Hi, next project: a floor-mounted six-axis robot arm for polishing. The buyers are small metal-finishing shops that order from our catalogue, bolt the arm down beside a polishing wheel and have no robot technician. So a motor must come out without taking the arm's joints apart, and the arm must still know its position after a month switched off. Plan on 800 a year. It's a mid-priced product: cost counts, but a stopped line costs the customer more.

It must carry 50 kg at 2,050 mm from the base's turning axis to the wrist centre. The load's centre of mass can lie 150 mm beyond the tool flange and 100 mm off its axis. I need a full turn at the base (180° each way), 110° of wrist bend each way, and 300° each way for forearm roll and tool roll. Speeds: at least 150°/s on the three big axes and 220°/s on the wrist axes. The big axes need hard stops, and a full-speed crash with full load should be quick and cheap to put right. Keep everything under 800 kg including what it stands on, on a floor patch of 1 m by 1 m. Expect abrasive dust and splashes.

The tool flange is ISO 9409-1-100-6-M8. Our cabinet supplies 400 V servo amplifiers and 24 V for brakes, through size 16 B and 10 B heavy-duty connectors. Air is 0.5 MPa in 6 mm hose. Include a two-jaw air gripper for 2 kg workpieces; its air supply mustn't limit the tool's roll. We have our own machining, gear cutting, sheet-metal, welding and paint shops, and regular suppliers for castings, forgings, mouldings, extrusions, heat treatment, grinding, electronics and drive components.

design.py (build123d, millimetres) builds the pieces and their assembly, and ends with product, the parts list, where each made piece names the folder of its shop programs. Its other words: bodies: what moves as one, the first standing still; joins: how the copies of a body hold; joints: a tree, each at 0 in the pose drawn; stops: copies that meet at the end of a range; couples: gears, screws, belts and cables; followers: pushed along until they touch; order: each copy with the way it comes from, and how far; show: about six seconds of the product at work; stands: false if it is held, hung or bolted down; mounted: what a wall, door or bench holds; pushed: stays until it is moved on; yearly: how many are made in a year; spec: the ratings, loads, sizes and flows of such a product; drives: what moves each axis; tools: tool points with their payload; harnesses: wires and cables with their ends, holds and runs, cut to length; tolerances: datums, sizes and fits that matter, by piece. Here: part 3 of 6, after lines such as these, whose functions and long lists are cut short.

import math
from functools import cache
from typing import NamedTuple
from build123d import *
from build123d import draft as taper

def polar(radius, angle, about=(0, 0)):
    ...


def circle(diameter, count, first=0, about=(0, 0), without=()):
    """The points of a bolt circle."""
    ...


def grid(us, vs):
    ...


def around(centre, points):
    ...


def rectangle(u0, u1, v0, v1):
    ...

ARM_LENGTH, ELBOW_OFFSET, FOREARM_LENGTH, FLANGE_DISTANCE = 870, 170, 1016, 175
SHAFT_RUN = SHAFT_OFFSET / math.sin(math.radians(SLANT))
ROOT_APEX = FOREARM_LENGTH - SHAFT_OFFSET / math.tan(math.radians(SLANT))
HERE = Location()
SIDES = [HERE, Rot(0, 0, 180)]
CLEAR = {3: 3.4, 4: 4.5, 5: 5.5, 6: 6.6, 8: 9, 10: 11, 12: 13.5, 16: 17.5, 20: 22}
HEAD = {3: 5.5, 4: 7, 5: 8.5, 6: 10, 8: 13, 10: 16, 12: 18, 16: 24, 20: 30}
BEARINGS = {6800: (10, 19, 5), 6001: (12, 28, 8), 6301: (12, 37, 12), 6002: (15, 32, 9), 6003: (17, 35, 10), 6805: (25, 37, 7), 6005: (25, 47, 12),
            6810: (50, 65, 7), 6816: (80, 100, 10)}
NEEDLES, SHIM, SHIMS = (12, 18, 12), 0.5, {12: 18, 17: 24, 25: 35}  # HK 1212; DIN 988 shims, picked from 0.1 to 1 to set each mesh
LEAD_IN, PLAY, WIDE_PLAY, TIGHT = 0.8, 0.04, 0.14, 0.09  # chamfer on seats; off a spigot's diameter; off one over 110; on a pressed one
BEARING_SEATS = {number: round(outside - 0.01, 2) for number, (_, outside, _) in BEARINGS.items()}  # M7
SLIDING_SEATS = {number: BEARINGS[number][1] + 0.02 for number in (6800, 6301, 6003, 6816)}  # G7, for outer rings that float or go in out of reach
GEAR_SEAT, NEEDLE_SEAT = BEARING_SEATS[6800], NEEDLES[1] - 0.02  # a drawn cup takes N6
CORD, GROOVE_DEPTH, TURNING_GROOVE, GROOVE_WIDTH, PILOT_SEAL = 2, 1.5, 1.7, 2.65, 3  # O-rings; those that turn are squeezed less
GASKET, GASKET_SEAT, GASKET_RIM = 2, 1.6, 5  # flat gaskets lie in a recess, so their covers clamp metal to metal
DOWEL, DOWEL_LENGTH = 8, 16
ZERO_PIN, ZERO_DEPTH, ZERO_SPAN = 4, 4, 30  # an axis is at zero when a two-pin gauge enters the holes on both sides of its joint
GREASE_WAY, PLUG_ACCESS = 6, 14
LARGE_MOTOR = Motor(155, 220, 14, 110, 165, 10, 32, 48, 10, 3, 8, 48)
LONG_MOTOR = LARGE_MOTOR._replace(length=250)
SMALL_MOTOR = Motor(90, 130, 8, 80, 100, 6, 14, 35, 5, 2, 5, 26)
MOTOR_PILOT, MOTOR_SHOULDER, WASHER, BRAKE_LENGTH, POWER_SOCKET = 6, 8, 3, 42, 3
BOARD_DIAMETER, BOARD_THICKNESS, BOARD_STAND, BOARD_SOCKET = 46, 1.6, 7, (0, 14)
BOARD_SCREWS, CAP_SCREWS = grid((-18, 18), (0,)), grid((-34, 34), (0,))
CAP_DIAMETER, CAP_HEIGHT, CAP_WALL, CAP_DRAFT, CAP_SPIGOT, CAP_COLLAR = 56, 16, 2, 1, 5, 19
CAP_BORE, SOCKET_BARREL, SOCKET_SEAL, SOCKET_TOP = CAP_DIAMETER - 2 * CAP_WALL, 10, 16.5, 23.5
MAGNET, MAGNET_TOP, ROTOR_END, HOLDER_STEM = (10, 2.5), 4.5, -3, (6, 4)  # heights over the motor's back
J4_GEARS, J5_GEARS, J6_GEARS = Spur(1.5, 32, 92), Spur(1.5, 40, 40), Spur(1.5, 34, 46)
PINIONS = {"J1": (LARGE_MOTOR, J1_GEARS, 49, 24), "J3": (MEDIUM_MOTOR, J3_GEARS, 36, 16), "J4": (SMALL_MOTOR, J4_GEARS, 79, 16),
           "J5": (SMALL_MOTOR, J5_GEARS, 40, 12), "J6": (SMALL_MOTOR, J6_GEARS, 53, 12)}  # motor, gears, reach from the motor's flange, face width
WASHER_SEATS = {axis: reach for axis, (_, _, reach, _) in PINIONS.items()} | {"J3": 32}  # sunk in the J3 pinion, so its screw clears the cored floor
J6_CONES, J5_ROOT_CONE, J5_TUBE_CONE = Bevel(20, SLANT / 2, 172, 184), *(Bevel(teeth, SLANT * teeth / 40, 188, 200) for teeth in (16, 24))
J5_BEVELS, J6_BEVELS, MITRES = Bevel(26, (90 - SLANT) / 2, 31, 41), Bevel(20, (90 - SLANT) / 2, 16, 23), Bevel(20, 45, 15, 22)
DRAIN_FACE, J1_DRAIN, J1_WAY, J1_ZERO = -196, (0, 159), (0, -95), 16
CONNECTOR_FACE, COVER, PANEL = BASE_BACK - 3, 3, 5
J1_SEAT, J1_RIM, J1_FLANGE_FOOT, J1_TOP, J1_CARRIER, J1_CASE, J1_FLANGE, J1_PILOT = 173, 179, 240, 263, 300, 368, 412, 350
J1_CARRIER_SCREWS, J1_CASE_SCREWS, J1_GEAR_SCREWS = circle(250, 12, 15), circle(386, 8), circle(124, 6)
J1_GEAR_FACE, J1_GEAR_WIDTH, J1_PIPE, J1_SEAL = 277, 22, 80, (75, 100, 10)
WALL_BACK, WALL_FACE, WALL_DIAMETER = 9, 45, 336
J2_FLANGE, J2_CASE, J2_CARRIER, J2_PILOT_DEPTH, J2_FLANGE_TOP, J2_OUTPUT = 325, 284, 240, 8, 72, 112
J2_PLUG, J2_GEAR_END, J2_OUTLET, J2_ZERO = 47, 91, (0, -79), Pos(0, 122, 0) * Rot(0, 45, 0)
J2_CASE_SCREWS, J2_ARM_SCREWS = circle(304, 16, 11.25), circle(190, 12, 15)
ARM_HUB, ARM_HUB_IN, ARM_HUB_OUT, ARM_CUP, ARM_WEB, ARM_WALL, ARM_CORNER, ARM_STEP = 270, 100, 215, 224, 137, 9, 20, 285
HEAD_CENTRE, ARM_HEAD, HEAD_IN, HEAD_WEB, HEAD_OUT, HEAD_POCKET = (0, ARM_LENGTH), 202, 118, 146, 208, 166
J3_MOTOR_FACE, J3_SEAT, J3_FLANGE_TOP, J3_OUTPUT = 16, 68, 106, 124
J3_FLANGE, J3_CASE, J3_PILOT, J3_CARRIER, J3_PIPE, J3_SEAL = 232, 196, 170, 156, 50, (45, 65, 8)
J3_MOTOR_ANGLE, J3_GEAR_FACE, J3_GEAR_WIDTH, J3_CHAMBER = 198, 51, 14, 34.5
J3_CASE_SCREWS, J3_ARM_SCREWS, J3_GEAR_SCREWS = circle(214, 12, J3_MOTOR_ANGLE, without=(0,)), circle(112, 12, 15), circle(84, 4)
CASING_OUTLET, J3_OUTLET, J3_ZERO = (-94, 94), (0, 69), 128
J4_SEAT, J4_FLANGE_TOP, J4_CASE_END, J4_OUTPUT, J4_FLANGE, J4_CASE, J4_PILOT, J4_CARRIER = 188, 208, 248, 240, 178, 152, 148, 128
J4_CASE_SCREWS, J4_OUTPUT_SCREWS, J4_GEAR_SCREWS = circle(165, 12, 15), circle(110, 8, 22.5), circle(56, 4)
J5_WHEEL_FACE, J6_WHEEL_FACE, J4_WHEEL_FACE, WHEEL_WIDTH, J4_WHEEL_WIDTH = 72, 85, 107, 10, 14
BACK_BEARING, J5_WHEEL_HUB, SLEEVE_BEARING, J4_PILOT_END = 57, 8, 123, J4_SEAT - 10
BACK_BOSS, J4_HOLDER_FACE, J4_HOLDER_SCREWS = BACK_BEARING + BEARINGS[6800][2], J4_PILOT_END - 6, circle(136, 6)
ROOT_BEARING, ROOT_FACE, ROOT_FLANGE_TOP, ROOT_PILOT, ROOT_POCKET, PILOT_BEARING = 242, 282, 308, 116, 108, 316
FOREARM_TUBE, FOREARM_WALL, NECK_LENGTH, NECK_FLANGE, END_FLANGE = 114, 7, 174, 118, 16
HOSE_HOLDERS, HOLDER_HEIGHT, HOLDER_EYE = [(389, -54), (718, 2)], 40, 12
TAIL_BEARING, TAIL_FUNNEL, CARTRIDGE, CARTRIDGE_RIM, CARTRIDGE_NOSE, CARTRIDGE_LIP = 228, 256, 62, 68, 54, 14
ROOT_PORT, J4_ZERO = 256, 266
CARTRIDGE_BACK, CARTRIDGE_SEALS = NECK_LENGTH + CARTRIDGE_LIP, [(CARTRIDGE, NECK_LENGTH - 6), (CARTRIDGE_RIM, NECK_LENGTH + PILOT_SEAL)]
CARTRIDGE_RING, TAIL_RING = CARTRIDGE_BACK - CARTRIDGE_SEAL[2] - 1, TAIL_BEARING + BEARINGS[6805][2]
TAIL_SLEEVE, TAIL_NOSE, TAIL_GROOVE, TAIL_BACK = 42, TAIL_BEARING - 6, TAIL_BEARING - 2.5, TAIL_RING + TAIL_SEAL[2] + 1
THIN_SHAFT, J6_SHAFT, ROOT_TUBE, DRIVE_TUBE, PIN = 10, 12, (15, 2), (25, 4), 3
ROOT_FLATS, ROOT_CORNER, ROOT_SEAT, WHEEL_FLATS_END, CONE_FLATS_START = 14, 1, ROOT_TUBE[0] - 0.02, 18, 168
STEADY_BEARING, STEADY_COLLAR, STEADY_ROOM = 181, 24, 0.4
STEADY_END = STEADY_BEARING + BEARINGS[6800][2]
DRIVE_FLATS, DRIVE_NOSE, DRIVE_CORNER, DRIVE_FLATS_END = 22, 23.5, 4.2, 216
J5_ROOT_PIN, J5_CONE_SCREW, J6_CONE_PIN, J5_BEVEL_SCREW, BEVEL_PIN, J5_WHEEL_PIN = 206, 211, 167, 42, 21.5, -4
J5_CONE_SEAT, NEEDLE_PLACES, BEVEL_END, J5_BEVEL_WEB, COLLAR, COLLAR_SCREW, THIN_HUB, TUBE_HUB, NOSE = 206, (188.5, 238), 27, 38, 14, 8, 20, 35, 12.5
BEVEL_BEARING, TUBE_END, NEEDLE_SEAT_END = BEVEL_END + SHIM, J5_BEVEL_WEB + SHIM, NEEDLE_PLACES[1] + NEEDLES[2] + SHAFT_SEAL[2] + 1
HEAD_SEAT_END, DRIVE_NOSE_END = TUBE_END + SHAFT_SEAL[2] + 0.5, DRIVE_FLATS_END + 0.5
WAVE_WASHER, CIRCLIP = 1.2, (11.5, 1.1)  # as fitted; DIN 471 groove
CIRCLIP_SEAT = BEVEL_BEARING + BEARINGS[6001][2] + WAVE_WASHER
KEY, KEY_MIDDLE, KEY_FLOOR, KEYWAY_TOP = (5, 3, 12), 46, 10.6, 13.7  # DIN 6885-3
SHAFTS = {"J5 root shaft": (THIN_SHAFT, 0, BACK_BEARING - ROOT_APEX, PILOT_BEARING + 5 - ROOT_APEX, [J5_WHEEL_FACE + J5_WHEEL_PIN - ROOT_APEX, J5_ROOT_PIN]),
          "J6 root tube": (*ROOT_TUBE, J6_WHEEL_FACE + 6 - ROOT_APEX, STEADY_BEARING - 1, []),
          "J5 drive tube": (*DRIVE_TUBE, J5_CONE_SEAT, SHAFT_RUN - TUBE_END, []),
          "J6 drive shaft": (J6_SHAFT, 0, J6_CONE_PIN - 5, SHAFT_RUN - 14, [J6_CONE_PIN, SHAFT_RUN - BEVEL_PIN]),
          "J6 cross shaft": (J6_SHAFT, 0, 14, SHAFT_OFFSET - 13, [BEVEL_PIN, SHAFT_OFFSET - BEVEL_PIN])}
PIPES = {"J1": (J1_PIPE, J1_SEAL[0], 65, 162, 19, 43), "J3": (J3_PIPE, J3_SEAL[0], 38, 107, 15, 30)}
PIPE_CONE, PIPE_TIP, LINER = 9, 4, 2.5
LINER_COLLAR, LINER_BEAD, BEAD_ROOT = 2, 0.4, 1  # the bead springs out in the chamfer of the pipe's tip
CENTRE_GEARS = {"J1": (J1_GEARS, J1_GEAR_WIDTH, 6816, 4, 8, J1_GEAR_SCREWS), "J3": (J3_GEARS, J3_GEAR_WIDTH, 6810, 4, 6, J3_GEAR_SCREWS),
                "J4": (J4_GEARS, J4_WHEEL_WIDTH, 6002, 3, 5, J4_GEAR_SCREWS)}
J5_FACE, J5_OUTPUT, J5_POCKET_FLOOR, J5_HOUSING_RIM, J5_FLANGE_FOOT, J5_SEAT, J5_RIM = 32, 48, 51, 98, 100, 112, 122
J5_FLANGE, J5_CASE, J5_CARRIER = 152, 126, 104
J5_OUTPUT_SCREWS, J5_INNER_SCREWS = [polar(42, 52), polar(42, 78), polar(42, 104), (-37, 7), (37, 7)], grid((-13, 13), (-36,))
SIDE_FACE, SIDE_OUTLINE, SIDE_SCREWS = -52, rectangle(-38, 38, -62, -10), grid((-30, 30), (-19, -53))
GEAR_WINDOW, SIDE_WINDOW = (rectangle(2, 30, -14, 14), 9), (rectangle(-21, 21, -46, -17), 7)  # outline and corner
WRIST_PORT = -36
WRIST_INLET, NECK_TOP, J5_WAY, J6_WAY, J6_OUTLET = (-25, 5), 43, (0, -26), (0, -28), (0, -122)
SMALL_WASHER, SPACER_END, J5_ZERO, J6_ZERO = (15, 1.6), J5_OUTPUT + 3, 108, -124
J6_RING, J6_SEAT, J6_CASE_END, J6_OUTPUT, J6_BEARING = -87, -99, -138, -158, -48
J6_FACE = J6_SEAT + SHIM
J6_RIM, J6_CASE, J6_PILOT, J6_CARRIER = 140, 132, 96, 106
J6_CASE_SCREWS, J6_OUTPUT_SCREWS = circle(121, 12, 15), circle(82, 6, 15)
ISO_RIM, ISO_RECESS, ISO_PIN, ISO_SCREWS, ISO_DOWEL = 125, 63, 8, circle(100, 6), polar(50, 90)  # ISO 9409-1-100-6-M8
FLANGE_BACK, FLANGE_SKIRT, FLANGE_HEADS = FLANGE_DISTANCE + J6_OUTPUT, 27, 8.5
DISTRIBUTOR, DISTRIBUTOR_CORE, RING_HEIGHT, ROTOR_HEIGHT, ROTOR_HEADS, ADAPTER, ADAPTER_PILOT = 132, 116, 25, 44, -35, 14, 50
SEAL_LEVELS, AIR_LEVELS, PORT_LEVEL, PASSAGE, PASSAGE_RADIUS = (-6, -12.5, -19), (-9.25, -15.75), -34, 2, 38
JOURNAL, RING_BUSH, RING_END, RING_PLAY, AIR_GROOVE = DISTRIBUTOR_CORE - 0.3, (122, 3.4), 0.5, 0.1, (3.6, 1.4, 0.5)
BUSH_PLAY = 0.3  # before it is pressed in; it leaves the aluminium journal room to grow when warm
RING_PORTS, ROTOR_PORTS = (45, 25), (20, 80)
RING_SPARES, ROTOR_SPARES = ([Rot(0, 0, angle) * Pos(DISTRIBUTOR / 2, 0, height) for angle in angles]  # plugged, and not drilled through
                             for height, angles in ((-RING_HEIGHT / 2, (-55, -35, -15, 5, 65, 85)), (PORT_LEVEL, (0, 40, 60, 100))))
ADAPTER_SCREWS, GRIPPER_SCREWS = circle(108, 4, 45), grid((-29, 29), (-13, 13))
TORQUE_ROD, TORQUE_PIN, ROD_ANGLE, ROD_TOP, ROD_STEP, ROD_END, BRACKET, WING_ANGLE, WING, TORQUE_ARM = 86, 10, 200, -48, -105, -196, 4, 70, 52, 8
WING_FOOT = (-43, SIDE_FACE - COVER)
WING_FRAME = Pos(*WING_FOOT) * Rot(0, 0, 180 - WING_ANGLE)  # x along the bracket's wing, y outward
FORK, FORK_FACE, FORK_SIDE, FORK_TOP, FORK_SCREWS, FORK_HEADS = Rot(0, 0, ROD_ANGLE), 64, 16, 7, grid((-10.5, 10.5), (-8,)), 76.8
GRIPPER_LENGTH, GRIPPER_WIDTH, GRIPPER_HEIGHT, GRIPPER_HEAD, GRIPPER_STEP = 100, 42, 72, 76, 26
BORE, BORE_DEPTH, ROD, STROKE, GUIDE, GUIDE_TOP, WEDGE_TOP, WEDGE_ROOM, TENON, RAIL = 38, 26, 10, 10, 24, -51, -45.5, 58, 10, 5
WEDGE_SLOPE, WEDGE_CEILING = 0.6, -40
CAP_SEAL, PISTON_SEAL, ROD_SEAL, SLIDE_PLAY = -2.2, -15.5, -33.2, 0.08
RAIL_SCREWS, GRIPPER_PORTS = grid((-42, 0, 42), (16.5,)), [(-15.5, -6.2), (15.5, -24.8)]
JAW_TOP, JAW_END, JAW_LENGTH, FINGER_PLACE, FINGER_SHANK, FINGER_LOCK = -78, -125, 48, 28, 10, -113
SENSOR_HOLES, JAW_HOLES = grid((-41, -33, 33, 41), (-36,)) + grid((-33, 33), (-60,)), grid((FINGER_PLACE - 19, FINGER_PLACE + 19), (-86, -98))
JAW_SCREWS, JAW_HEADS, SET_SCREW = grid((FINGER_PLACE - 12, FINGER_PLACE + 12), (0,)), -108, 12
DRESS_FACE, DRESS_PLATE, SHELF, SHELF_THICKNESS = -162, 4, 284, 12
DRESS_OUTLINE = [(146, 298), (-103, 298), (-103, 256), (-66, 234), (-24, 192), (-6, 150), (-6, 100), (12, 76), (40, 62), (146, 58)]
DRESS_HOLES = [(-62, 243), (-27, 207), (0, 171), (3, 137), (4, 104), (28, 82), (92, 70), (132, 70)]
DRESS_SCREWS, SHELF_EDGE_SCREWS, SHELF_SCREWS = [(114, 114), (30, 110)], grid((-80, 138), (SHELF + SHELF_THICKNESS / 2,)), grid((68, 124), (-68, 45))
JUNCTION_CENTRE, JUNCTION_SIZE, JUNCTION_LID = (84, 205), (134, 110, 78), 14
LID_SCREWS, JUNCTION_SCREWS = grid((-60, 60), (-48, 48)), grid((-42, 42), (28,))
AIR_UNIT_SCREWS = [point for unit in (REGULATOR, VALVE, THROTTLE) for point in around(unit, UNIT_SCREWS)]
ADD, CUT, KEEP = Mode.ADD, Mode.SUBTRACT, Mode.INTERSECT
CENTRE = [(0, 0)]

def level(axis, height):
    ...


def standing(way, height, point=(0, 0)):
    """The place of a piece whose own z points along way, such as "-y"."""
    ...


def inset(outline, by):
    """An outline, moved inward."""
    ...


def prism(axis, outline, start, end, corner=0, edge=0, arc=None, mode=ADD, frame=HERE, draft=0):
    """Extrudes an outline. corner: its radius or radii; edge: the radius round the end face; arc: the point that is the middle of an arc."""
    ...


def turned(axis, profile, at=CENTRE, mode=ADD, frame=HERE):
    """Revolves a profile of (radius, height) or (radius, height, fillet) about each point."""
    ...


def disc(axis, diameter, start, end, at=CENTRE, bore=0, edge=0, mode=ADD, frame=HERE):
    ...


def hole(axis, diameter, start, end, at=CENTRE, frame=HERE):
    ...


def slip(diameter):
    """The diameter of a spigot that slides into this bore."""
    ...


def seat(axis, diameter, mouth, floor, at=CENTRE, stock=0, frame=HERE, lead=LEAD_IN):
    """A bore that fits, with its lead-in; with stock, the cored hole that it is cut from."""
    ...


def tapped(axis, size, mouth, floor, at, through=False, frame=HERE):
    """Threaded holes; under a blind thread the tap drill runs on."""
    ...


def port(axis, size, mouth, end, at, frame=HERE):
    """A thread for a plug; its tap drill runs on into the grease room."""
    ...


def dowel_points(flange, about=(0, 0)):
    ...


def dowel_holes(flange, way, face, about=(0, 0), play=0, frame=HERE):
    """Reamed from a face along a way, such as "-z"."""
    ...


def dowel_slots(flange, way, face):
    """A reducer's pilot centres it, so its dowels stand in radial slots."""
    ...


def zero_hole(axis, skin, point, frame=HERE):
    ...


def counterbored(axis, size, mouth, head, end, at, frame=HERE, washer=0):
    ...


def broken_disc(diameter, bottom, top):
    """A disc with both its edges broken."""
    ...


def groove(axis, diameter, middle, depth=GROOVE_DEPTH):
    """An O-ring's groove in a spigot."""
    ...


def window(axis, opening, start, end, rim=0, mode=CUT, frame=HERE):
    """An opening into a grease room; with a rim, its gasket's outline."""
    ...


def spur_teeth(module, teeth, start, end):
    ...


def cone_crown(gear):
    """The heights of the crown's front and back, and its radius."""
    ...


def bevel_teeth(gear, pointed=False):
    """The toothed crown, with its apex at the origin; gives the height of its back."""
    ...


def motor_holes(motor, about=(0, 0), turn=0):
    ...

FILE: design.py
def wrist_housing_casting(stock=0):
    with BuildPart() as housing:
        turned("y", [(0, J5_FACE), (69, J5_FACE, 5), (73, J5_HOUSING_RIM - 2), (73, J5_HOUSING_RIM + stock), (0, J5_HOUSING_RIM + stock)])
        turned("z", [(0, J6_FACE - stock), (J6_RIM / 2, J6_FACE - stock), (J6_RIM / 2, J6_RING, 2), (65, J6_RING), (64, -76, 5), (50, -68, 6), (46, -50), (0, -50)])
        prism("z", [(-50, 36), (-50, -30), (-38, SIDE_FACE + 3), (38, SIDE_FACE + 3), (50, -30), (50, 36)], -76, -6, corner=8, edge=5)
        turned("y", [(0, WRIST_PORT), (12, WRIST_PORT), (28, -12, 14), (29, J5_FACE + 2), (0, J5_FACE + 2)])
        prism("x", rectangle(-22, 22, -60, -24), 48, 53, corner=5, edge=1.5)
        prism("y", SIDE_OUTLINE, SIDE_FACE + 8, SIDE_FACE - stock, corner=6)
        # Rooms for the J5 reducer and the mitre gears
        hole("y", J5_CASE + 4 - 2 * stock, J5_POCKET_FLOOR + stock, J5_SEAT)
        turned("y", [(0, -19), (20, -19, 10), (20, J5_FACE - 6), (0, J5_FACE - 6)], mode=CUT)
        hole("y", BEARINGS[6301][1] - 6, 0, J5_SEAT)
        window("y", SIDE_WINDOW, SIDE_FACE - 5, J5_FACE - 6)
        hole("z", 36, -47, -2)
        hole("z", BEARINGS[6003][1] - 6, J6_SEAT - 5, -40)
        hole("z", J6_PILOT - 8, J6_SEAT - 5, -80)
    return housing.part


def make_wrist_housing():
    with BuildPart() as housing:
        add(wrist_housing_casting())
        seat("y", J5_CARRIER, J5_POCKET_FLOOR, J5_OUTPUT, lead=LEAD_IN / 2)
        seat("y", SLIDING_SEATS[6301], J5_OUTPUT, J5_FACE - 7)
        seat("z", J6_PILOT, J6_FACE, J6_FACE + 7)
        seat("z", SLIDING_SEATS[6003], -80, -40)
        counterbored("y", 8, J5_FACE, J5_FACE + 9, J5_OUTPUT, J5_OUTPUT_SCREWS, washer=SMALL_WASHER[0])
        counterbored("y", 8, J5_FACE - 6, J5_FACE + 9, J5_OUTPUT, J5_INNER_SCREWS, washer=SMALL_WASHER[0])
        dowel_holes("J5 carrier", "-y", J5_OUTPUT)
        dowel_holes("J6 case", "+z", J6_FACE)
        zero_hole("x", 72.5, (J5_ZERO - ZERO_SPAN, 0))
        hole("y", GREASE_WAY, J5_OUTPUT, J5_FACE - 7, [J5_WAY])
        hole("z", GREASE_WAY, -80, -40, [J6_WAY])
        tapped("z", 5, J6_FACE, J6_FACE + 13, J6_CASE_SCREWS)
        tapped("y", 10, WRIST_PORT, -18, CENTRE, through=True)
        tapped("y", 5, SIDE_FACE, SIDE_FACE + 11, SIDE_SCREWS)
        window("y", SIDE_WINDOW, SIDE_FACE, SIDE_FACE + GASKET_SEAT, GASKET_RIM)
    return housing.part


def make_j6_shim():
    """Cut in thicknesses from 0.2 to 0.8; the one fitted sets the mitre gears"""
    with BuildPart() as shim:
        disc("z", J6_CASE, 0, SHIM, bore=J6_PILOT + 1)
        hole("z", CLEAR[5] + 0.5, 0, SHIM, J6_CASE_SCREWS)
        hole("z", DOWEL + 1, 0, SHIM, dowel_points("J6 case"))
    return shim.part


def make_wrist_side_cover():
    with BuildPart() as cover:
        prism("z", SIDE_OUTLINE, 0, COVER, corner=6)
        hole("z", CLEAR[5], 0, COVER, SIDE_SCREWS)
    return cover.part


# ================================================================ gears, shafts and pipes
def keyway_top(motor):
    return motor.shaft / 2 + motor.key_height + 0.3


def keyed_bore(motor, start, end, frame=HERE):
    hole("z", motor.shaft, start, end, frame=frame)
    prism("z", rectangle(0, keyway_top(motor), -motor.key / 2, motor.key / 2), start, end, mode=CUT, frame=frame)


def pin_hole(height):
    hole("x", PIN, -20, 20, [(0, height)])


def flats(across):
    """A hexagon with a flat on +x."""
    return circle(across / math.cos(math.radians(30)), 6, 30)


def drive_flats(across, start, end):
    """Mills a hexagon on a tube."""
    with BuildPart() as chips:
        disc("z", 2 * across, start, end)
        prism("z", flats(across), start, end, mode=CUT)
    add(chips.part, mode=CUT)


def hub_thread(height):
    tapped("x", 5, 20, 0, [(0, height)], through=True)


def key(middle, mode=ADD):
    """A round-ended key on +x of a shaft, or its seat."""
    width, height, length = KEY
    with BuildPart() as feature:
        with BuildSketch(level("x", KEY_FLOOR)):
            with Locations((0, middle)):
                SlotOverall(length, width, rotation=90)
        extrude(amount=height)
    add(feature.part, mode=mode)


def make_pinion(axis):
    motor, gears, reach, width = PINIONS[axis]
    with BuildPart() as pinion:
        spur_teeth(gears.module, gears.pinion, reach - width, reach)
        disc("z", motor.hub, MOTOR_SHOULDER, reach - width)
        seat("z", motor.shaft, MOTOR_SHOULDER, reach)
        keyed_bore(motor, MOTOR_SHOULDER, reach)
        hole("z", motor.shaft + 8, WASHER_SEATS[axis], reach + 1)
    return pinion.part

def make_centre_gear(axis):
    """Stands on the reducer's sleeve, and clamps the outer ring of its own bearing against the sleeve's nose."""
    gears, width, bearing, nose, screw, screws = CENTRE_GEARS[axis]
    _, outside, depth = BEARINGS[bearing]
    with BuildPart() as gear:
        spur_teeth(gears.module, gears.wheel, 0, width)
        hole("z", outside - 5, 0, width)
        seat("z", outside, 0, nose + depth)
        counterbored("z", screw, width, width - screw - 0.5, 0, screws)
    return gear.part


def make_j5_wheel():
    with BuildPart() as wheel:
        spur_teeth(J5_GEARS.module, J5_GEARS.wheel, 0, WHEEL_WIDTH)
        disc("z", THIN_HUB, -J5_WHEEL_HUB, 0)
        disc("z", NOSE, BACK_BOSS - J5_WHEEL_FACE, J6_WHEEL_FACE - J5_WHEEL_FACE)
        seat("z", THIN_SHAFT, J6_WHEEL_FACE - J5_WHEEL_FACE, BACK_BOSS - J5_WHEEL_FACE, lead=LEAD_IN / 2)
        pin_hole(J5_WHEEL_PIN)
    return wheel.part


def make_j6_wheel():
    end = J4_WHEEL_FACE + 2 - J6_WHEEL_FACE
    with BuildPart() as wheel:
        spur_teeth(J6_GEARS.module, J6_GEARS.wheel, 0, WHEEL_WIDTH)
        disc("z", 24, WHEEL_WIDTH, end - 3)
        disc("z", 20, end - 3, end)
        seat("z", ROOT_SEAT, end, WHEEL_FLATS_END)
        seat("z", GEAR_SEAT, 0, BEARINGS[6800][2])
        prism("z", flats(ROOT_FLATS), 0, end, corner=ROOT_CORNER, mode=CUT)
    return wheel.part


def make_j6_root_cone_gear():
    nose = ROOT_BEARING + BEARINGS[6002][2] - ROOT_APEX
    with BuildPart() as gear:
        bevel_teeth(J6_CONES)
        disc("z", 23, nose + 3, J6_CONES.toe + 1)
        disc("z", 20, nose, nose + 3)
        disc("z", STEADY_COLLAR, STEADY_BEARING, STEADY_END)
        seat("z", ROOT_SEAT, nose, CONE_FLATS_START)
        seat("z", GEAR_SEAT, STEADY_END, STEADY_BEARING, lead=LEAD_IN / 2)
        prism("z", flats(ROOT_FLATS), nose, J6_CONES.heel, corner=ROOT_CORNER, mode=CUT)
    return gear.part


def make_j6_shaft_cone_gear():
    with BuildPart() as gear:
        back = bevel_teeth(J6_CONES, pointed=True)
        disc("z", THIN_HUB, J6_CONE_PIN - 5, J6_CONES.toe + 1)
        seat("z", J6_SHAFT, back, J6_CONE_PIN - 5, lead=LEAD_IN / 2)
        pin_hole(J6_CONE_PIN)
    return gear.part


def make_j5_root_cone_gear():
    with BuildPart() as gear:
        bevel_teeth(J5_ROOT_CONE)
        disc("z", THIN_HUB, J5_ROOT_CONE.heel - 1, J5_ROOT_PIN + 6)
        disc("z", NOSE, STEADY_END + STEADY_ROOM, J5_ROOT_CONE.toe)
        seat("z", THIN_SHAFT, STEADY_END + STEADY_ROOM, PILOT_BEARING - ROOT_APEX, lead=LEAD_IN / 2)
        pin_hole(J5_ROOT_PIN)
    return gear.part


def make_j5_tube_cone_gear():
    with BuildPart() as gear:
        back = bevel_teeth(J5_TUBE_CONE, pointed=True)
        disc("z", 30, back - 1, J5_CONE_SEAT)
        disc("z", TUBE_HUB, back + GROOVE_WIDTH, TAIL_NOSE - 1)
        disc("z", 28.5, DRIVE_FLATS_END, TAIL_BEARING)
        seat("z", NEEDLE_SEAT, cone_crown(J5_TUBE_CONE)[0], J5_CONE_SEAT, lead=LEAD_IN / 2)
        seat("z", DRIVE_TUBE[0], TAIL_BEARING, DRIVE_FLATS_END)
        prism("z", flats(DRIVE_FLATS), DRIVE_FLATS_END, J5_CONE_SEAT, corner=DRIVE_CORNER, mode=CUT)
        hub_thread(J5_CONE_SCREW)
    return gear.part


def make_j5_bevel_gear():
    """It carries the bearing of the J6 bevel gear in its crown."""
    with BuildPart() as gear:
        back = bevel_teeth(J5_BEVELS)
        disc("z", TUBE_HUB, back - 1, CARTRIDGE_NOSE - SHIM)
        hole("z", 21, 0, J5_BEVEL_WEB)
        seat("z", BEARING_SEATS[6001], cone_crown(J5_BEVELS)[0], BEVEL_BEARING + BEARINGS[6001][2])
        seat("z", DRIVE_TUBE[0], CARTRIDGE_NOSE - SHIM, J5_BEVEL_WEB)
        prism("z", rectangle(0, KEYWAY_TOP, -KEY[0] / 2, KEY[0] / 2), BEVEL_BEARING, CARTRIDGE_NOSE, mode=CUT)
        hub_thread(J5_BEVEL_SCREW)
    return gear.part


def small_bevel(teeth):
    with BuildPart() as gear:
        back = bevel_teeth(teeth)
        disc("z", THIN_HUB, back - 1, BEVEL_END)
        seat("z", J6_SHAFT, BEVEL_END, 0, lead=LEAD_IN / 2)
        pin_hole(BEVEL_PIN)
    return gear.part


def make_j6_bevel_gear():
    return small_bevel(J6_BEVELS)


def make_mitre_gear():
    return small_bevel(MITRES)


def make_shaft(name):
    diameter, wall, start, end, pins = SHAFTS[name]
    radius, bore = diameter / 2, diameter / 2 - wall if wall else 0
    with BuildPart() as shaft:
        turned("z", [(bore, start), (radius, start), (radius, end), (bore, end)])
        for height in pins:
            pin_hole(height)
    return shaft.part


def make_j6_root_tube():
    _, _, start, end, _ = SHAFTS["J6 root tube"]
    with BuildPart() as tube:
        add(make_shaft("J6 root tube"))
        drive_flats(ROOT_FLATS, start, J6_WHEEL_FACE + WHEEL_FLATS_END - ROOT_APEX)
        drive_flats(ROOT_FLATS, CONE_FLATS_START, end)
    return tube.part


def make_j5_drive_tube():
    with BuildPart() as tube:
        add(make_shaft("J5 drive tube"))
        hole("z", NEEDLE_SEAT, J5_CONE_SEAT, NEEDLE_SEAT_END)
        hole("z", NEEDLE_SEAT, SHAFT_RUN - TUBE_END, SHAFT_RUN - HEAD_SEAT_END)
        disc("z", DRIVE_TUBE[0] + 1, J5_CONE_SEAT, DRIVE_NOSE_END, bore=DRIVE_NOSE, mode=CUT)
        drive_flats(DRIVE_FLATS - PLAY / 2, J5_CONE_SEAT, DRIVE_NOSE_END)
        key(SHAFT_RUN - KEY_MIDDLE, CUT)
    return tube.part


def make_j6_drive_shaft():
    """It is held lengthwise at the bevel gear only, and floats in two needle bearings behind the conical gear."""
    with BuildPart() as shaft:
        add(make_shaft("J6 drive shaft"))
        disc("z", J6_SHAFT + 1, SHAFT_RUN - CIRCLIP_SEAT - CIRCLIP[1], SHAFT_RUN - CIRCLIP_SEAT, bore=CIRCLIP[0], mode=CUT)
    return shaft.part


def make_bearing_spacer():
    """Takes the mitre gear's thrust from its bearing to the J5 carrier."""
    _, outside, width = BEARINGS[6301]
    with BuildPart() as spacer:
        disc("z", outside - 0.2, BEVEL_BEARING + width, SPACER_END, bore=30)
    return spacer.part


def make_bearing_cartridge():
    outside, width = BEARING_SEATS[6005], BEARINGS[6005][2]
    back, radius, rim = CARTRIDGE_BACK, slip(CARTRIDGE) / 2, slip(CARTRIDGE_RIM) / 2
    with BuildPart() as cartridge:
        turned("z", [(21, CARTRIDGE_NOSE), (radius - LEAD_IN, CARTRIDGE_NOSE), (radius, CARTRIDGE_NOSE + LEAD_IN), (radius, NECK_LENGTH), (rim, NECK_LENGTH),
                     (rim, back - LEAD_IN), (rim - LEAD_IN, back), (21, back)])
        seat("z", outside, CARTRIDGE_NOSE, CARTRIDGE_NOSE + width)
        seat("z", outside, back, CARTRIDGE_RING - width)
        for diameter, height in CARTRIDGE_SEALS:
            groove("z", diameter, height)
    return cartridge.part


def make_tail_sleeve():
    """Carries the J5 tube's tail bearing and its lip seal, and slides into the forearm on an O-ring."""
    with BuildPart() as sleeve:
        spigot(TAIL_SLEEVE, TAIL_BACK, TAIL_NOSE)
        hole("z", 33, TAIL_NOSE, TAIL_BACK)
        seat("z", BEARING_SEATS[6805], TAIL_BACK, TAIL_BEARING, lead=LEAD_IN / 2)
        groove("z", TAIL_SLEEVE, TAIL_GROOVE)
    return sleeve.part


def make_j4_bearing_holder():
    """Holds the reducer's input sleeve next to the J4 gear. Grease passes through its flange."""
    with BuildPart() as holder:
        disc("z", 110, SLEEVE_BEARING, J4_HOLDER_FACE)
        disc("z", J4_PILOT - 4, J4_HOLDER_FACE, J4_PILOT_END)
        disc("z", J4_CARRIER - PLAY, J4_PILOT_END, J4_PILOT_END + 2)
        hole("z", 94, SLEEVE_BEARING, J4_SEAT)
        seat("z", SLIDING_SEATS[6816], SLEEVE_BEARING, SLEEVE_BEARING + BEARINGS[6816][2] + 1)
        hole("z", CLEAR[4], J4_HOLDER_FACE, J4_PILOT_END, J4_HOLDER_SCREWS)
        hole("z", GREASE_WAY, J4_HOLDER_FACE, J4_SEAT, circle(118, 6, 30))
    return holder.part


def make_tube_collar():
    with BuildPart() as collar:
        disc("z", 31, 0, 2)
        disc("z", TUBE_HUB, 2, COLLAR)
        seat("z", DRIVE_TUBE[0], 0, COLLAR)
        seat("z", DRIVE_TUBE[0], COLLAR, 0)
        hub_thread(COLLAR_SCREW)
    return collar.part


def make_pipe(axis):
    """Pressed in at z = 0. Its seal track passes clear through the centre gear's bearing, which a cone then leads onto a sliding seat."""
    outside, track, bore, length, pressed, seat_end = PIPES[axis]
    tight, sliding, track, bore = (outside + TIGHT) / 2, (outside - PLAY / 2) / 2, track / 2, bore / 2
    with BuildPart() as pipe:
        turned("z", [(bore + 1.5, 0), (outside / 2 - LEAD_IN, 0), (tight, LEAD_IN), (tight, pressed - 1), (sliding, pressed), (sliding, seat_end), (track, seat_end + PIPE_CONE),
                     (track, length - PIPE_TIP), (track - 1.2, length), (bore + 1.5, length), (bore, length - 1.5), (bore, 1.5)])
    return pipe.part


def make_pipe_liner(axis):
    """Snapped into the pipe, so the harness slides on plastic. Its collar and its bead hold it, warm or cold."""
    _, _, bore, length, *_ = PIPES[axis]
    outside, inside, root, tip = slip(bore) / 2, bore / 2 - LINER, length - BEAD_ROOT, length + LINER_COLLAR
    collar = [(inside, 0), (inside + 1, -LINER_COLLAR), (bore / 2 + LINER_COLLAR, -LINER_COLLAR), (bore / 2 + LINER_COLLAR, 0), (outside, 0)]
    bead = [(outside, root), (outside + LINER_BEAD, root + LINER_BEAD), (outside + LINER_BEAD, length), (outside - LINER_BEAD, tip), (inside + 1, tip), (inside, length)]
    with BuildPart() as liner:
        turned("z", collar + bead)
    return liner.part


# ================================================================ tool
def make_tool_flange():
    with BuildPart() as flange:
        turned("z", [(0, 0), (ISO_RIM / 2 - LEAD_IN, 0), (ISO_RIM / 2, LEAD_IN), (ISO_RIM / 2, FLANGE_SKIRT), (0, FLANGE_SKIRT)])
        seat("z", J6_CARRIER, FLANGE_SKIRT, FLANGE_BACK)
        seat("z", ISO_RECESS, 0, 6)
        hole("z", 40, 0, FLANGE_BACK)
        counterbored("z", 8, 0, FLANGE_HEADS, FLANGE_BACK, J6_OUTPUT_SCREWS)
        tapped("z", 8, 0, 12, ISO_SCREWS)
        hole("z", ISO_PIN, 0, 9, [ISO_DOWEL])
        dowel_holes("J6 carrier", "-z", FLANGE_BACK)
        zero_hole("x", -ISO_RIM / 2, (0, FLANGE_DISTANCE + J6_ZERO - ZERO_SPAN))
    return flange.part


def spigot(diameter, root, tip):
    """A pilot with its lead-in."""
    radius, way = slip(diameter) / 2, math.copysign(LEAD_IN, tip - root)
    turned("z", [(0, root), (radius, root), (radius, tip - way), (radius - LEAD_IN, tip), (0, tip)])


def make_distributor_rotor():
    with BuildPart() as rotor:
        broken_disc(DISTRIBUTOR, -ROTOR_HEIGHT, -RING_HEIGHT)
        turned("z", [(0, -RING_HEIGHT), (JOURNAL / 2, -RING_HEIGHT), (JOURNAL / 2, -LEAD_IN / 2), ((JOURNAL - LEAD_IN) / 2, 0), (0, 0)])
        spigot(ISO_RECESS, 0, 5)
        hole("z", 40, -ROTOR_HEIGHT, 5)
        seat("z", ADAPTER_PILOT, -ROTOR_HEIGHT, 3 - ROTOR_HEIGHT)
        for height in SEAL_LEVELS:
            groove("z", DISTRIBUTOR_CORE, height, TURNING_GROOVE)
        # From each of the ring's air grooves a passage leads inward, down, and out to a port
        for height, angle in zip(AIR_LEVELS, ROTOR_PORTS):
            turn = Rot(0, 0, angle)
            hole("x", PASSAGE, PASSAGE_RADIUS - 3, DISTRIBUTOR / 2, [(0, height), (0, PORT_LEVEL)], turn)
            hole("z", 3.3, -ROTOR_HEIGHT, height + 3, [(PASSAGE_RADIUS, 0)], turn)
            tapped("z", 4, -ROTOR_HEIGHT, 6 - ROTOR_HEIGHT, [(PASSAGE_RADIUS, 0)], through=True, frame=turn)
            tapped("x", 5, DISTRIBUTOR / 2, DISTRIBUTOR / 2 - 7, [(0, PORT_LEVEL)], frame=turn)
        for place in ROTOR_SPARES:
            tapped("x", 5, 0, -4.4, CENTRE, frame=place)
        counterbored("z", 8, -ROTOR_HEIGHT, ROTOR_HEADS, 0, ISO_SCREWS)
        hole("z", ISO_PIN + 0.1, 0, -8, [ISO_DOWEL])
        tapped("z", 6, -ROTOR_HEIGHT, 14.5 - ROTOR_HEIGHT, ADAPTER_SCREWS)
    return rotor.part


def make_distributor_ring():
    (bush, length), (mouth, floor, depth), radius = RING_BUSH, AIR_GROOVE, DISTRIBUTOR_CORE / 2
    with BuildPart() as ring:
        broken_disc(DISTRIBUTOR, RING_END - RING_HEIGHT, -RING_END)
        hole("z", bush, 0, -RING_PLAY - length)
        hole("z", bush, -RING_HEIGHT, RING_PLAY + length - RING_HEIGHT)
        seat("z", DISTRIBUTOR_CORE, RING_PLAY + length - RING_HEIGHT, 0, lead=LEAD_IN / 2)
        prism("z", rectangle(FORK_FACE, 70, -20, 20), -RING_HEIGHT, 0, mode=CUT, frame=FORK)
        tapped("x", 3, FORK_FACE, FORK_FACE - 4, FORK_SCREWS, frame=FORK)
        for place in RING_SPARES:
            tapped("x", 5, 0, -4.2, CENTRE, frame=place)
        # The ports end in grooves with sloping sides, so the O-rings pass no edge.
        for height, angle in zip(AIR_LEVELS, RING_PORTS):
            turned("z", around((radius, height), [(-1, -mouth / 2), (0, -mouth / 2), (depth, -floor / 2), (depth, floor / 2), (0, mouth / 2), (-1, mouth / 2)]), mode=CUT)
            tapped("x", 5, DISTRIBUTOR / 2, DISTRIBUTOR / 2 - 4.4, [(0, height)], frame=Rot(0, 0, angle))
            hole("x", PASSAGE, DISTRIBUTOR / 2, radius - 1, [(0, height)], Rot(0, 0, angle))
    return ring.part


def make_distributor_bush():
    """Its thrust face is at z = 0. Pressing it in closes its bore by a tenth."""
    outside, length = RING_BUSH
    with BuildPart() as bush:
        turned("z", [(0, 0), ((outside + TIGHT) / 2, 0), ((outside + TIGHT) / 2, length - LEAD_IN / 2), ((outside - LEAD_IN) / 2, length), (0, length)])
        seat("z", JOURNAL + BUSH_PLAY, 0, length)
    return bush.part


def make_torque_fork():
    with BuildPart() as fork:
        prism("z", rectangle(FORK_FACE, TORQUE_ROD + 10, -FORK_SIDE, FORK_SIDE), FORK_TOP, FORK_TOP - 24, corner=[0, 4, 4, 0])
        hole("z", TORQUE_PIN + 0.3, FORK_TOP, FORK_TOP - 24, [(TORQUE_ROD, 0)])
        counterbored("x", 3, TORQUE_ROD + 10, FORK_HEADS, FORK_FACE, FORK_SCREWS)
    return fork.part


def make_rod_holder():
    with BuildPart() as holder:
        disc("z", 16, ROD_STEP, ROD_TOP)
        hole("z", TORQUE_PIN + 0.1, ROD_STEP, ROD_STEP + 30)  # the rod is bonded in with retaining compound
        tapped("z", 8, ROD_TOP, ROD_TOP - 14, CENTRE)
    return holder.part


def make_torque_bracket():
    """Bent from plate: a wing leads back from the wrist's side."""
    (x, y), ((_, bottom), _, (_, top), _) = WING_FOOT, SIDE_OUTLINE
    heel = x - BRACKET * math.tan(math.radians(WING_ANGLE / 2))
    tip = polar(WING, 180 - WING_ANGLE, WING_FOOT)
    wall = [(38, y), (x, y), tip, polar(BRACKET, 270 - WING_ANGLE, tip), (heel, y - BRACKET), (38, y - BRACKET)]
    with BuildPart() as bracket:
        prism("z", wall, bottom, top, corner=[0, BRACKET, 0, 0, 2 * BRACKET, 0])
        hole("y", CLEAR[5], y, y - BRACKET, SIDE_SCREWS)
    return bracket.part


def make_torque_arm():
    """Fillet-welded to the bracket's wing; its wide hole lets the torque rod be set in line with the fork."""
    x, y, _ = (WING_FRAME.inverse() * FORK * Pos(TORQUE_ROD, 0)).position
    with BuildPart() as arm:
        prism("z", rectangle(x - 11, x + 11, BRACKET, y + 12), 0, TORQUE_ARM, corner=[0, 0, 8, 8])
        hole("z", 10, 0, TORQUE_ARM, [(x, y)])
    return arm.part


def make_gripper_adapter():
    """It is the cap of the gripper's cylinder too."""
    with BuildPart() as adapter:
        broken_disc(DISTRIBUTOR, 0, ADAPTER)
        spigot(ADAPTER_PILOT, ADAPTER, ADAPTER + 2.5)
        spigot(BORE, 0, -5)
        groove("z", BORE, CAP_SEAL)
        counterbored("z", 6, 0, 6.5, ADAPTER, ADAPTER_SCREWS)
        counterbored("z", 5, ADAPTER, ADAPTER - 5.5, 0, GRIPPER_SCREWS)
    return adapter.part


def make_gripper_body():
    side = GRIPPER_WIDTH / 2
    with BuildPart() as body:
        prism("z", rectangle(-GRIPPER_HEAD / 2, GRIPPER_HEAD / 2, -side, side), 0, -GRIPPER_STEP)
        prism("z", rectangle(-GRIPPER_LENGTH / 2, GRIPPER_LENGTH / 2, -side, side), -GRIPPER_STEP, -GRIPPER_HEIGHT)
        seat("z", BORE, 0, -BORE_DEPTH)
        seat("z", ROD, -BORE_DEPTH, GUIDE_TOP, lead=LEAD_IN / 2)
        prism("z", rectangle(-WEDGE_ROOM / 2, WEDGE_ROOM / 2, -GUIDE / 2, GUIDE / 2), WEDGE_CEILING, GUIDE_TOP, corner=5, mode=CUT)
        prism("x", rectangle(-GUIDE / 2, GUIDE / 2, -GRIPPER_HEIGHT, GUIDE_TOP), -GRIPPER_LENGTH / 2, GRIPPER_LENGTH / 2, mode=CUT)
        tapped("z", 5, 0, -13, GRIPPER_SCREWS)
        tapped("z", 3, -GRIPPER_HEIGHT, 8.5 - GRIPPER_HEIGHT, RAIL_SCREWS + [(x, -y) for x, y in RAIL_SCREWS])
        tapped("y", 5, side, side - 4.6, GRIPPER_PORTS)
        hole("y", 2, side, 8, GRIPPER_PORTS)
        for turn in SIDES:
            hole("y", 3.2, side, side - 4, SENSOR_HOLES, turn)
            hole("x", 3.2, GRIPPER_LENGTH / 2, GRIPPER_LENGTH / 2 - 4, grid((0,), (-33, -44)), turn)
    return body.part


def make_gripper_piston():
    """Drawn at half stroke; its bosses stop on the cap and on the cylinder's floor."""
    top, bottom, radius = -5 - STROKE / 2, STROKE / 2 - BORE_DEPTH, (BORE - 2 * PLAY) / 2
    with BuildPart() as piston:
        turned("z", [(0, top), (7, top), (7, PISTON_SEAL + 3.5), (radius, PISTON_SEAL + 3.5), (radius, PISTON_SEAL - 2.7), (radius - LEAD_IN, PISTON_SEAL - 3.5), (7, PISTON_SEAL - 3.5),
                     (7, bottom), (0, bottom)])
        spigot(ROD, bottom, WEDGE_TOP)
        groove("z", BORE, PISTON_SEAL)
        groove("z", ROD, ROD_SEAL)
        tapped("z", 4, WEDGE_TOP, WEDGE_TOP + 7.2, CENTRE)
    return piston.part


def wedge_arm(end, wider=0):
    """The outline of a slanted arm."""
    inner, outer, run = 1.9 - wider, 11.9 + wider, WEDGE_SLOPE * (WEDGE_TOP - end)
    return [(inner, WEDGE_TOP), (outer, WEDGE_TOP), (outer + run, end), (inner + run, end)]


def make_gripper_wedge():
    side, (root, foot) = GUIDE / 2 - 0.1, wedge_arm(WEDGE_TOP - 6)[-1]
    arm = wedge_arm(STROKE / 2 + 0.5 - GRIPPER_HEIGHT)[1:] + [(root, foot), (0, foot), (0, WEDGE_TOP)]
    with BuildPart() as wedge:
        prism("y", rectangle(-root, root, foot, WEDGE_TOP), -side, side)
        for turn in SIDES:
            prism("y", arm, TENON / 2 + 0.1, side, corner=[0, 0, 0, 2.6], frame=turn)
        hole("z", CLEAR[4], WEDGE_TOP, foot)
    return wedge.part


def make_gripper_slide():
    start, end = 9.3, FINGER_PLACE + JAW_LENGTH / 2
    with BuildPart() as slide:
        prism("x", inset(rectangle(-GUIDE / 2, GUIDE / 2, -GRIPPER_HEIGHT, GUIDE_TOP), SLIDE_PLAY), start, end)
        prism("x", rectangle(-TENON / 2, TENON / 2, JAW_TOP, 1 - GRIPPER_HEIGHT), start, end)
        prism("y", wedge_arm(JAW_TOP, 1.5 * SLIDE_PLAY), TENON / 2, GUIDE / 2, mode=CUT)
        tapped("z", 5, JAW_TOP, JAW_TOP + 12, JAW_SCREWS)
    return slide.part


def make_gripper_rail():
    with BuildPart() as rail:
        prism("z", rectangle(-GRIPPER_LENGTH / 2, GRIPPER_LENGTH / 2, TENON / 2 + 0.5, GRIPPER_WIDTH / 2), 0, RAIL)
        turned("z", [(0, 0), (3.4, 0), (CLEAR[3] / 2, 1.7), (CLEAR[3] / 2, RAIL), (0, RAIL)], RAIL_SCREWS, CUT)
    return rail.part


def make_gripper_jaw():
    with BuildPart() as jaw:
        prism("z", rectangle(FINGER_PLACE - JAW_LENGTH / 2, FINGER_PLACE + JAW_LENGTH / 2, -GRIPPER_WIDTH / 2, GRIPPER_WIDTH / 2), JAW_TOP, JAW_END)
        counterbored("z", 5, JAW_END, JAW_HEADS, JAW_TOP, JAW_SCREWS)
        hole("z", FINGER_SHANK, JAW_END, JAW_TOP, [(FINGER_PLACE, 0)])
        hole("y", 4, -GRIPPER_WIDTH / 2, GRIPPER_WIDTH / 2, JAW_HOLES)
        tapped("y", 5, -GRIPPER_WIDTH / 2, 0, [(FINGER_PLACE, FINGER_LOCK)], through=True)
    return jaw.part


def make_gripper_finger():
    with BuildPart() as finger:
        turned("z", [(0, 0), (10, 0), (10, -51), (22, -51), (22, -57), (21, -58), (3, -58), (3, -67), (2, -68), (0, -68)])
        spigot(FINGER_SHANK, 0, 24)
    return finger.part


# ================================================================ dress
def make_dress_plate():
    with BuildPart() as plate:
        prism("z", DRESS_OUTLINE, 0, DRESS_PLATE, corner=[4, 4, 20, 60, 60, 60, 30, 40, 40, 4])
        hole("z", 9, 0, DRESS_PLATE, DRESS_HOLES)
        hole("z", CLEAR[6], 0, DRESS_PLATE, DRESS_SCREWS)
        hole("z", CLEAR[5], 0, DRESS_PLATE, SHELF_EDGE_SCREWS)
        tapped("z", 4, 0, DRESS_PLATE, around(JUNCTION_CENTRE, JUNCTION_SCREWS), through=True)
    return plate.part


def make_dress_shelf():
    with BuildPart() as shelf:
        prism("z", rectangle(-200, 146, DRESS_FACE, 60), SHELF, SHELF + SHELF_THICKNESS, corner=4)
        hole("z", CLEAR[8], SHELF, SHELF + SHELF_THICKNESS, SHELF_SCREWS)
        tapped("z", 5, SHELF + SHELF_THICKNESS, SHELF, AIR_UNIT_SCREWS, through=True)
        tapped("y", 5, DRESS_FACE, DRESS_FACE + 11, SHELF_EDGE_SCREWS)
    return shelf.part


def make_hose_holder():
    """Its eye guides the two hoses side by side."""
    with BuildPart() as holder:
        prism("z", rectangle(-28, 28, 0, HOLDER_HEIGHT), -14, 14, corner=[0, 0, 10, 10])
        hole("z", HOLDER_EYE, -14, 14, [(0, HOLDER_HEIGHT / 2)])
        counterbored("y", 5, HOLDER_HEIGHT, 22, 0, grid((-20, 20), (0,)))
    return holder.part


# ================================================================ encoders
def make_encoder_board():
    with BuildPart() as board:
        disc("z", BOARD_DIAMETER, 0, BOARD_THICKNESS)
        hole("z", 3.2, 0, BOARD_THICKNESS, BOARD_SCREWS)
    return board.part


def cap_dome(wall):
    """The cap's outside, or the room within a wall."""
    radius, height = CAP_DIAMETER / 2 - wall, CAP_HEIGHT - wall
    with BuildPart() as dome:
        turned("z", [(0, 0), (radius, 0), (radius - height * math.tan(math.radians(CAP_DRAFT)), height, 3 - wall), (0, height)])
    return dome.part


def cap_room():
    """The inside of the cap and of its collar, in which the socket's O-ring seals."""
    radius, roof = SOCKET_BARREL / 2, CAP_HEIGHT - CAP_WALL
    with BuildPart() as room:
        add(cap_dome(CAP_WALL))
        turned("z", [(0, roof), (radius + 0.6, roof), (radius + 0.08, roof + 0.8), (radius + 0.02, CAP_COLLAR), (0, CAP_COLLAR)], [BOARD_SOCKET])
    return room.part


def make_encoder_cap():
    radius = SOCKET_BARREL / 2 + CAP_WALL
    with BuildPart() as cap:
        prism("z", rectangle(-39, 39, -7, 7), 0, CAP_WALL + 0.5, corner=5)
        add(cap_dome(0))
        turned("z", [(0, CAP_HEIGHT), (radius + 0.1, CAP_HEIGHT), (radius, CAP_COLLAR), (0, CAP_COLLAR)], [BOARD_SOCKET])
        add(cap_room(), mode=CUT)
        hole("z", CLEAR[3], 0, CAP_WALL + 0.5, CAP_SCREWS)
    return cap.part


def make_magnet_holder():
    """Brass keeps the magnet 5 mm from the steel of the shaft."""
    (stem, length), (diameter, height) = HOLDER_STEM, MAGNET
    with BuildPart() as holder:
        disc("z", 13, ROTOR_END, MAGNET_TOP)
        disc("z", stem, ROTOR_END, ROTOR_END - length)
        hole("z", diameter + 0.1, MAGNET_TOP, MAGNET_TOP - height)
    return holder.part


# ================================================================ bought units
def power_socket(motor):
    """The foot of its round, sealed power socket, and its diameter. The long motor has it on its side, the others on their backs."""
    point = polar(40, 60) if motor == SMALL_MOTOR else (0, motor.side / 2 - 20)
    place = standing("+y", motor.side / 2, (0, BRAKE_LENGTH / 2 - motor.length)) if motor == LONG_MOTOR else standing("-z", -motor.length, point)
    return place, 26 if motor.side == LARGE_MOTOR.side else 20


def make_stator(motor):
    half, waist, back = motor.side / 2, motor.circle / 2 - HEAD[motor.screw] / 2 - 1.5, BRAKE_LENGTH - motor.length
    with BuildPart() as stator:
        prism("z", rectangle(-half, half, -half, half), -motor.flange, back)
        prism("z", rectangle(-waist, waist, -waist, waist), 0, back, mode=KEEP, frame=Rot(0, 0, 45))
        prism("z", rectangle(-half, half, -half, half), 0, -motor.flange, corner=motor.side / 8)
        spigot(motor.pilot, 0, MOTOR_PILOT)
        groove("z", motor.pilot, MOTOR_PILOT / 2)
        hole("z", CLEAR[motor.screw], 0, -motor.flange, motor_holes(motor))
        hole("z", motor.shaft + 6, MOTOR_PILOT, back)
        hole("z", motor.side / 2 + 1, -25, back + 15)
    return stator.part

def make_brake(motor):
    half, waist, back, (place, socket) = motor.side / 2, motor.circle / 2 - HEAD[motor.screw] / 2 - 1.5, -motor.length, power_socket(motor)
    with BuildPart() as brake:
        prism("z", rectangle(-half, half, -half, half), back + BRAKE_LENGTH, back)
        prism("z", rectangle(-waist, waist, -waist, waist), 0, back, mode=KEEP, frame=Rot(0, 0, 45))
        disc("z", 6, back, back - BOARD_STAND, BOARD_SCREWS)
        disc("z", CAP_BORE - 0.4, back, back - CAP_SPIGOT, bore=44)
        groove("z", CAP_BORE, back - CAP_SPIGOT / 2)
        disc("z", socket, -12, POWER_SOCKET, frame=place)
        hole("z", 16, back + BRAKE_LENGTH, back)
        hole("z", motor.side * 0.6 + 2, back + 20, back + 26.4)
        tapped("z", 3, back - BOARD_STAND, back + 8, BOARD_SCREWS + CAP_SCREWS, through=True)
    return brake.part


def make_rotor(motor):
    with BuildPart() as rotor:
        disc("z", motor.shaft + 6 - PLAY, MOTOR_SHOULDER, BRAKE_LENGTH - motor.length + 1)
        disc("z", 15, 0, -motor.length - ROTOR_END)
        disc("z", motor.side / 2, -25 - PLAY, BRAKE_LENGTH - motor.length + 15 + PLAY)
        disc("z", motor.side * 0.6, 20.2 - motor.length, 26.2 - motor.length)
        disc("z", motor.shaft, MOTOR_SHOULDER, motor.shaft_length)
        prism("z", rectangle(0, motor.shaft / 2 + motor.key_height, -motor.key / 2, motor.key / 2), MOTOR_SHOULDER + 2, motor.shaft_length - 2)  # DIN 6885
        tapped("z", motor.end_screw, motor.shaft_length, motor.shaft_length - 2.5 * motor.end_screw, CENTRE, through=True)
        hole("z", HOLDER_STEM[0] + 0.05, -motor.length, HOLDER_STEM[1] + 0.5 - ROTOR_END - motor.length)
    return rotor.part


def make_encoder_socket():
    """Stands on the board; heights are counted from the motor's back."""
    with BuildPart() as socket:
        disc("z", 12, BOARD_STAND + BOARD_THICKNESS, CAP_HEIGHT - CAP_WALL - 0.5)
        disc("z", SOCKET_BARREL - 0.2, CAP_HEIGHT - CAP_WALL - 0.5, CAP_COLLAR + 0.5)
        disc("z", 8, CAP_COLLAR, SOCKET_TOP)
        groove("z", SOCKET_BARREL, SOCKET_SEAL)
    return socket.part


def ribbed(axis, diameter, start, end, rib, bore=0):
    """The inner part of a reducer."""
    disc(axis, slip(diameter), start, end, bore=bore)
    disc(axis, rib[0] - PLAY, rib[1] + PLAY, rib[2] - PLAY, bore=bore)


def raceway(axis, diameter, start, end, rib):
    hole(axis, diameter, start, end)
    hole(axis, *rib)


def make_j1_reducer():
    main, inner, face = (324, 200, 236), (128, 190, 220), J1_GEAR_FACE
    with BuildPart() as case:
        disc("z", J1_CASE, J1_SEAT + 8, J1_TOP)
        disc("z", J1_FLANGE, J1_TOP, J1_FLANGE_FOOT, edge=2)
        disc("z", slip(J1_PILOT), J1_TOP, J1_TOP + 7)
        groove("z", J1_PILOT, J1_TOP + PILOT_SEAL)
        raceway("z", J1_CARRIER, J1_SEAT, face, main)
        tapped("z", 12, J1_TOP, J1_FLANGE_FOOT, J1_CASE_SCREWS, through=True)
        dowel_slots("J1 case", "-z", J1_TOP)
        zero_hole("y", 1 - J1_CASE / 2, (J1_ZERO, J1_DRAIN[1] + ZERO_SPAN))
    with BuildPart() as carrier:
        ribbed("z", J1_CARRIER, J1_SEAT, J1_TOP - 1, main)
        groove("z", J1_CARRIER, J1_SEAT + PILOT_SEAL)
        raceway("z", 120, J1_SEAT, J1_TOP, inner)
        counterbored("z", 12, J1_TOP, J1_FLANGE_FOOT, J1_SEAT, J1_CARRIER_SCREWS)
        dowel_slots("J1 carrier", "+z", J1_SEAT)
        hole("z", 2 * GREASE_WAY, J1_SEAT, J1_TOP, [J1_WAY])
    with BuildPart() as sleeve:
        ribbed("z", 120, J1_SEAT + 7, face, inner, 92)
        disc("z", 140, J1_TOP, face, bore=92)
        disc("z", BEARINGS[6816][1] - PLAY, face, face + CENTRE_GEARS["J1"][3], bore=92)
        tapped("z", 8, face, face - 13, J1_GEAR_SCREWS, through=True)
    return case.part, carrier.part, sleeve.part


def make_j2_reducer():
    main, inner, motor = (256, 56, 86), (56, 62, 80), standing("+y", WALL_BACK)
    with BuildPart() as case:
        disc("y", slip(J2_CASE), WALL_FACE - J2_PILOT_DEPTH, ARM_HUB_IN - 3)
        disc("y", J2_FLANGE, WALL_FACE, J2_FLANGE_TOP, edge=1)
        groove("y", J2_CASE, WALL_FACE - PILOT_SEAL)
        raceway("y", J2_CARRIER, 0, J2_OUTPUT, main)
        hole("y", CLEAR[12], WALL_FACE, J2_FLANGE_TOP, J2_CASE_SCREWS)
        dowel_slots("J2 case", "+y", WALL_FACE)
        zero_hole("x", J2_CASE / 2, (-ZERO_SPAN, 0), J2_ZERO)
    with BuildPart() as carrier:
        ribbed("y", J2_CARRIER, WALL_FACE, J2_OUTPUT, main)
        raceway("y", J2_PLUG, 0, J2_OUTPUT, inner)
        tapped("y", 12, J2_OUTPUT, J2_OUTPUT - 24, J2_ARM_SCREWS, through=True)
        dowel_slots("J2 carrier", "-y", J2_OUTPUT)
        port("y", 10, J2_OUTPUT, WALL_FACE, [J2_OUTLET])
    with BuildPart() as gear:
        ribbed("y", J2_PLUG, WALL_BACK + MOTOR_SHOULDER, J2_GEAR_END, inner, CLEAR[8])
        keyed_bore(LARGE_MOTOR, 0, LARGE_MOTOR.shaft_length + 1, motor)
    return case.part, carrier.part, gear.part


def make_j3_reducer():
    main, inner, face = (168, 76, 104), (82, 80, 100), J3_GEAR_FACE
    with BuildPart() as case:
        disc("y", slip(J3_PILOT), J3_SEAT - 6.5, J3_SEAT)
        disc("y", J3_FLANGE, J3_SEAT, J3_FLANGE_TOP, edge=1)
        disc("y", J3_CASE, J3_FLANGE_TOP, HEAD_IN - 3)
        groove("y", J3_PILOT, J3_SEAT - PILOT_SEAL)
        raceway("y", J3_CARRIER, face, J3_OUTPUT, main)
        hole("y", CLEAR[8], J3_SEAT, J3_FLANGE_TOP, J3_CASE_SCREWS)
        dowel_slots("J3 case", "+y", J3_SEAT)
        zero_hole("x", J3_FLANGE / 2, (J3_ZERO - ZERO_SPAN, 0))
    with BuildPart() as carrier:
        ribbed("y", J3_CARRIER, 64, J3_OUTPUT, main, 56)
        raceway("y", 72, face, 112, inner)
        seat("y", J3_SEAL[1], J3_OUTPUT, J3_OUTPUT - J3_SEAL[2])
        tapped("y", 10, J3_OUTPUT, J3_OUTPUT - 21, J3_ARM_SCREWS, through=True)
        dowel_slots("J3 carrier", "-y", J3_OUTPUT)
        port("y", 10, J3_OUTPUT, face, [J3_OUTLET])
    with BuildPart() as sleeve:
        ribbed("y", 72, face, 110, inner, 58)
        disc("y", 100, face, 63, bore=58)
        disc("y", BEARINGS[6810][1] - PLAY, face, face - CENTRE_GEARS["J3"][3], bore=58)
        tapped("y", 6, face, face + 11, J3_GEAR_SCREWS, through=True)
    return case.part, carrier.part, sleeve.part


def make_j4_reducer():
    main, inner, face, shoulder = (138, 196, 228), (50, 195, 220), J4_WHEEL_FACE + J4_WHEEL_WIDTH, SLEEVE_BEARING + BEARINGS[6816][2]
    with BuildPart() as case:
        disc("x", slip(J4_PILOT), J4_PILOT_END, J4_SEAT)
        disc("x", J4_FLANGE, J4_SEAT, J4_FLANGE_TOP, edge=1)
        disc("x", J4_CASE, J4_FLANGE_TOP, J4_CASE_END)
        groove("x", J4_PILOT, J4_SEAT - PILOT_SEAL)
        raceway("x", J4_CARRIER, face, J4_CASE_END, main)
        hole("x", CLEAR[6], J4_SEAT, J4_FLANGE_TOP, J4_CASE_SCREWS)
        dowel_slots("J4 case", "+x", J4_SEAT)
        tapped("x", 4, J4_PILOT_END, J4_PILOT_END + 8, J4_HOLDER_SCREWS, through=True)
        zero_hole("y", J4_CASE / 2, (J4_ZERO - ZERO_SPAN, 0))
    with BuildPart() as carrier:
        ribbed("x", J4_CARRIER, J4_PILOT_END + 4, J4_OUTPUT, main)
        raceway("x", 40, face, J4_OUTPUT, inner)
        tapped("x", 8, J4_OUTPUT, J4_OUTPUT - 17, J4_OUTPUT_SCREWS, through=True)
        dowel_slots("J4 carrier", "-x", J4_OUTPUT)
    with BuildPart() as sleeve:
        ribbed("x", 40, face, J4_OUTPUT - 10, inner, 25)
        disc("x", BEARINGS[6816][0], face, shoulder, bore=25)
        disc("x", BEARINGS[6816][0] + 5, shoulder, shoulder + 2, bore=25)
        disc("x", BEARINGS[6002][1] - PLAY, face, face - CENTRE_GEARS["J4"][3], bore=25)
        tapped("x", 5, face, face + 10, J4_GEAR_SCREWS, through=True)
    return case.part, carrier.part, sleeve.part
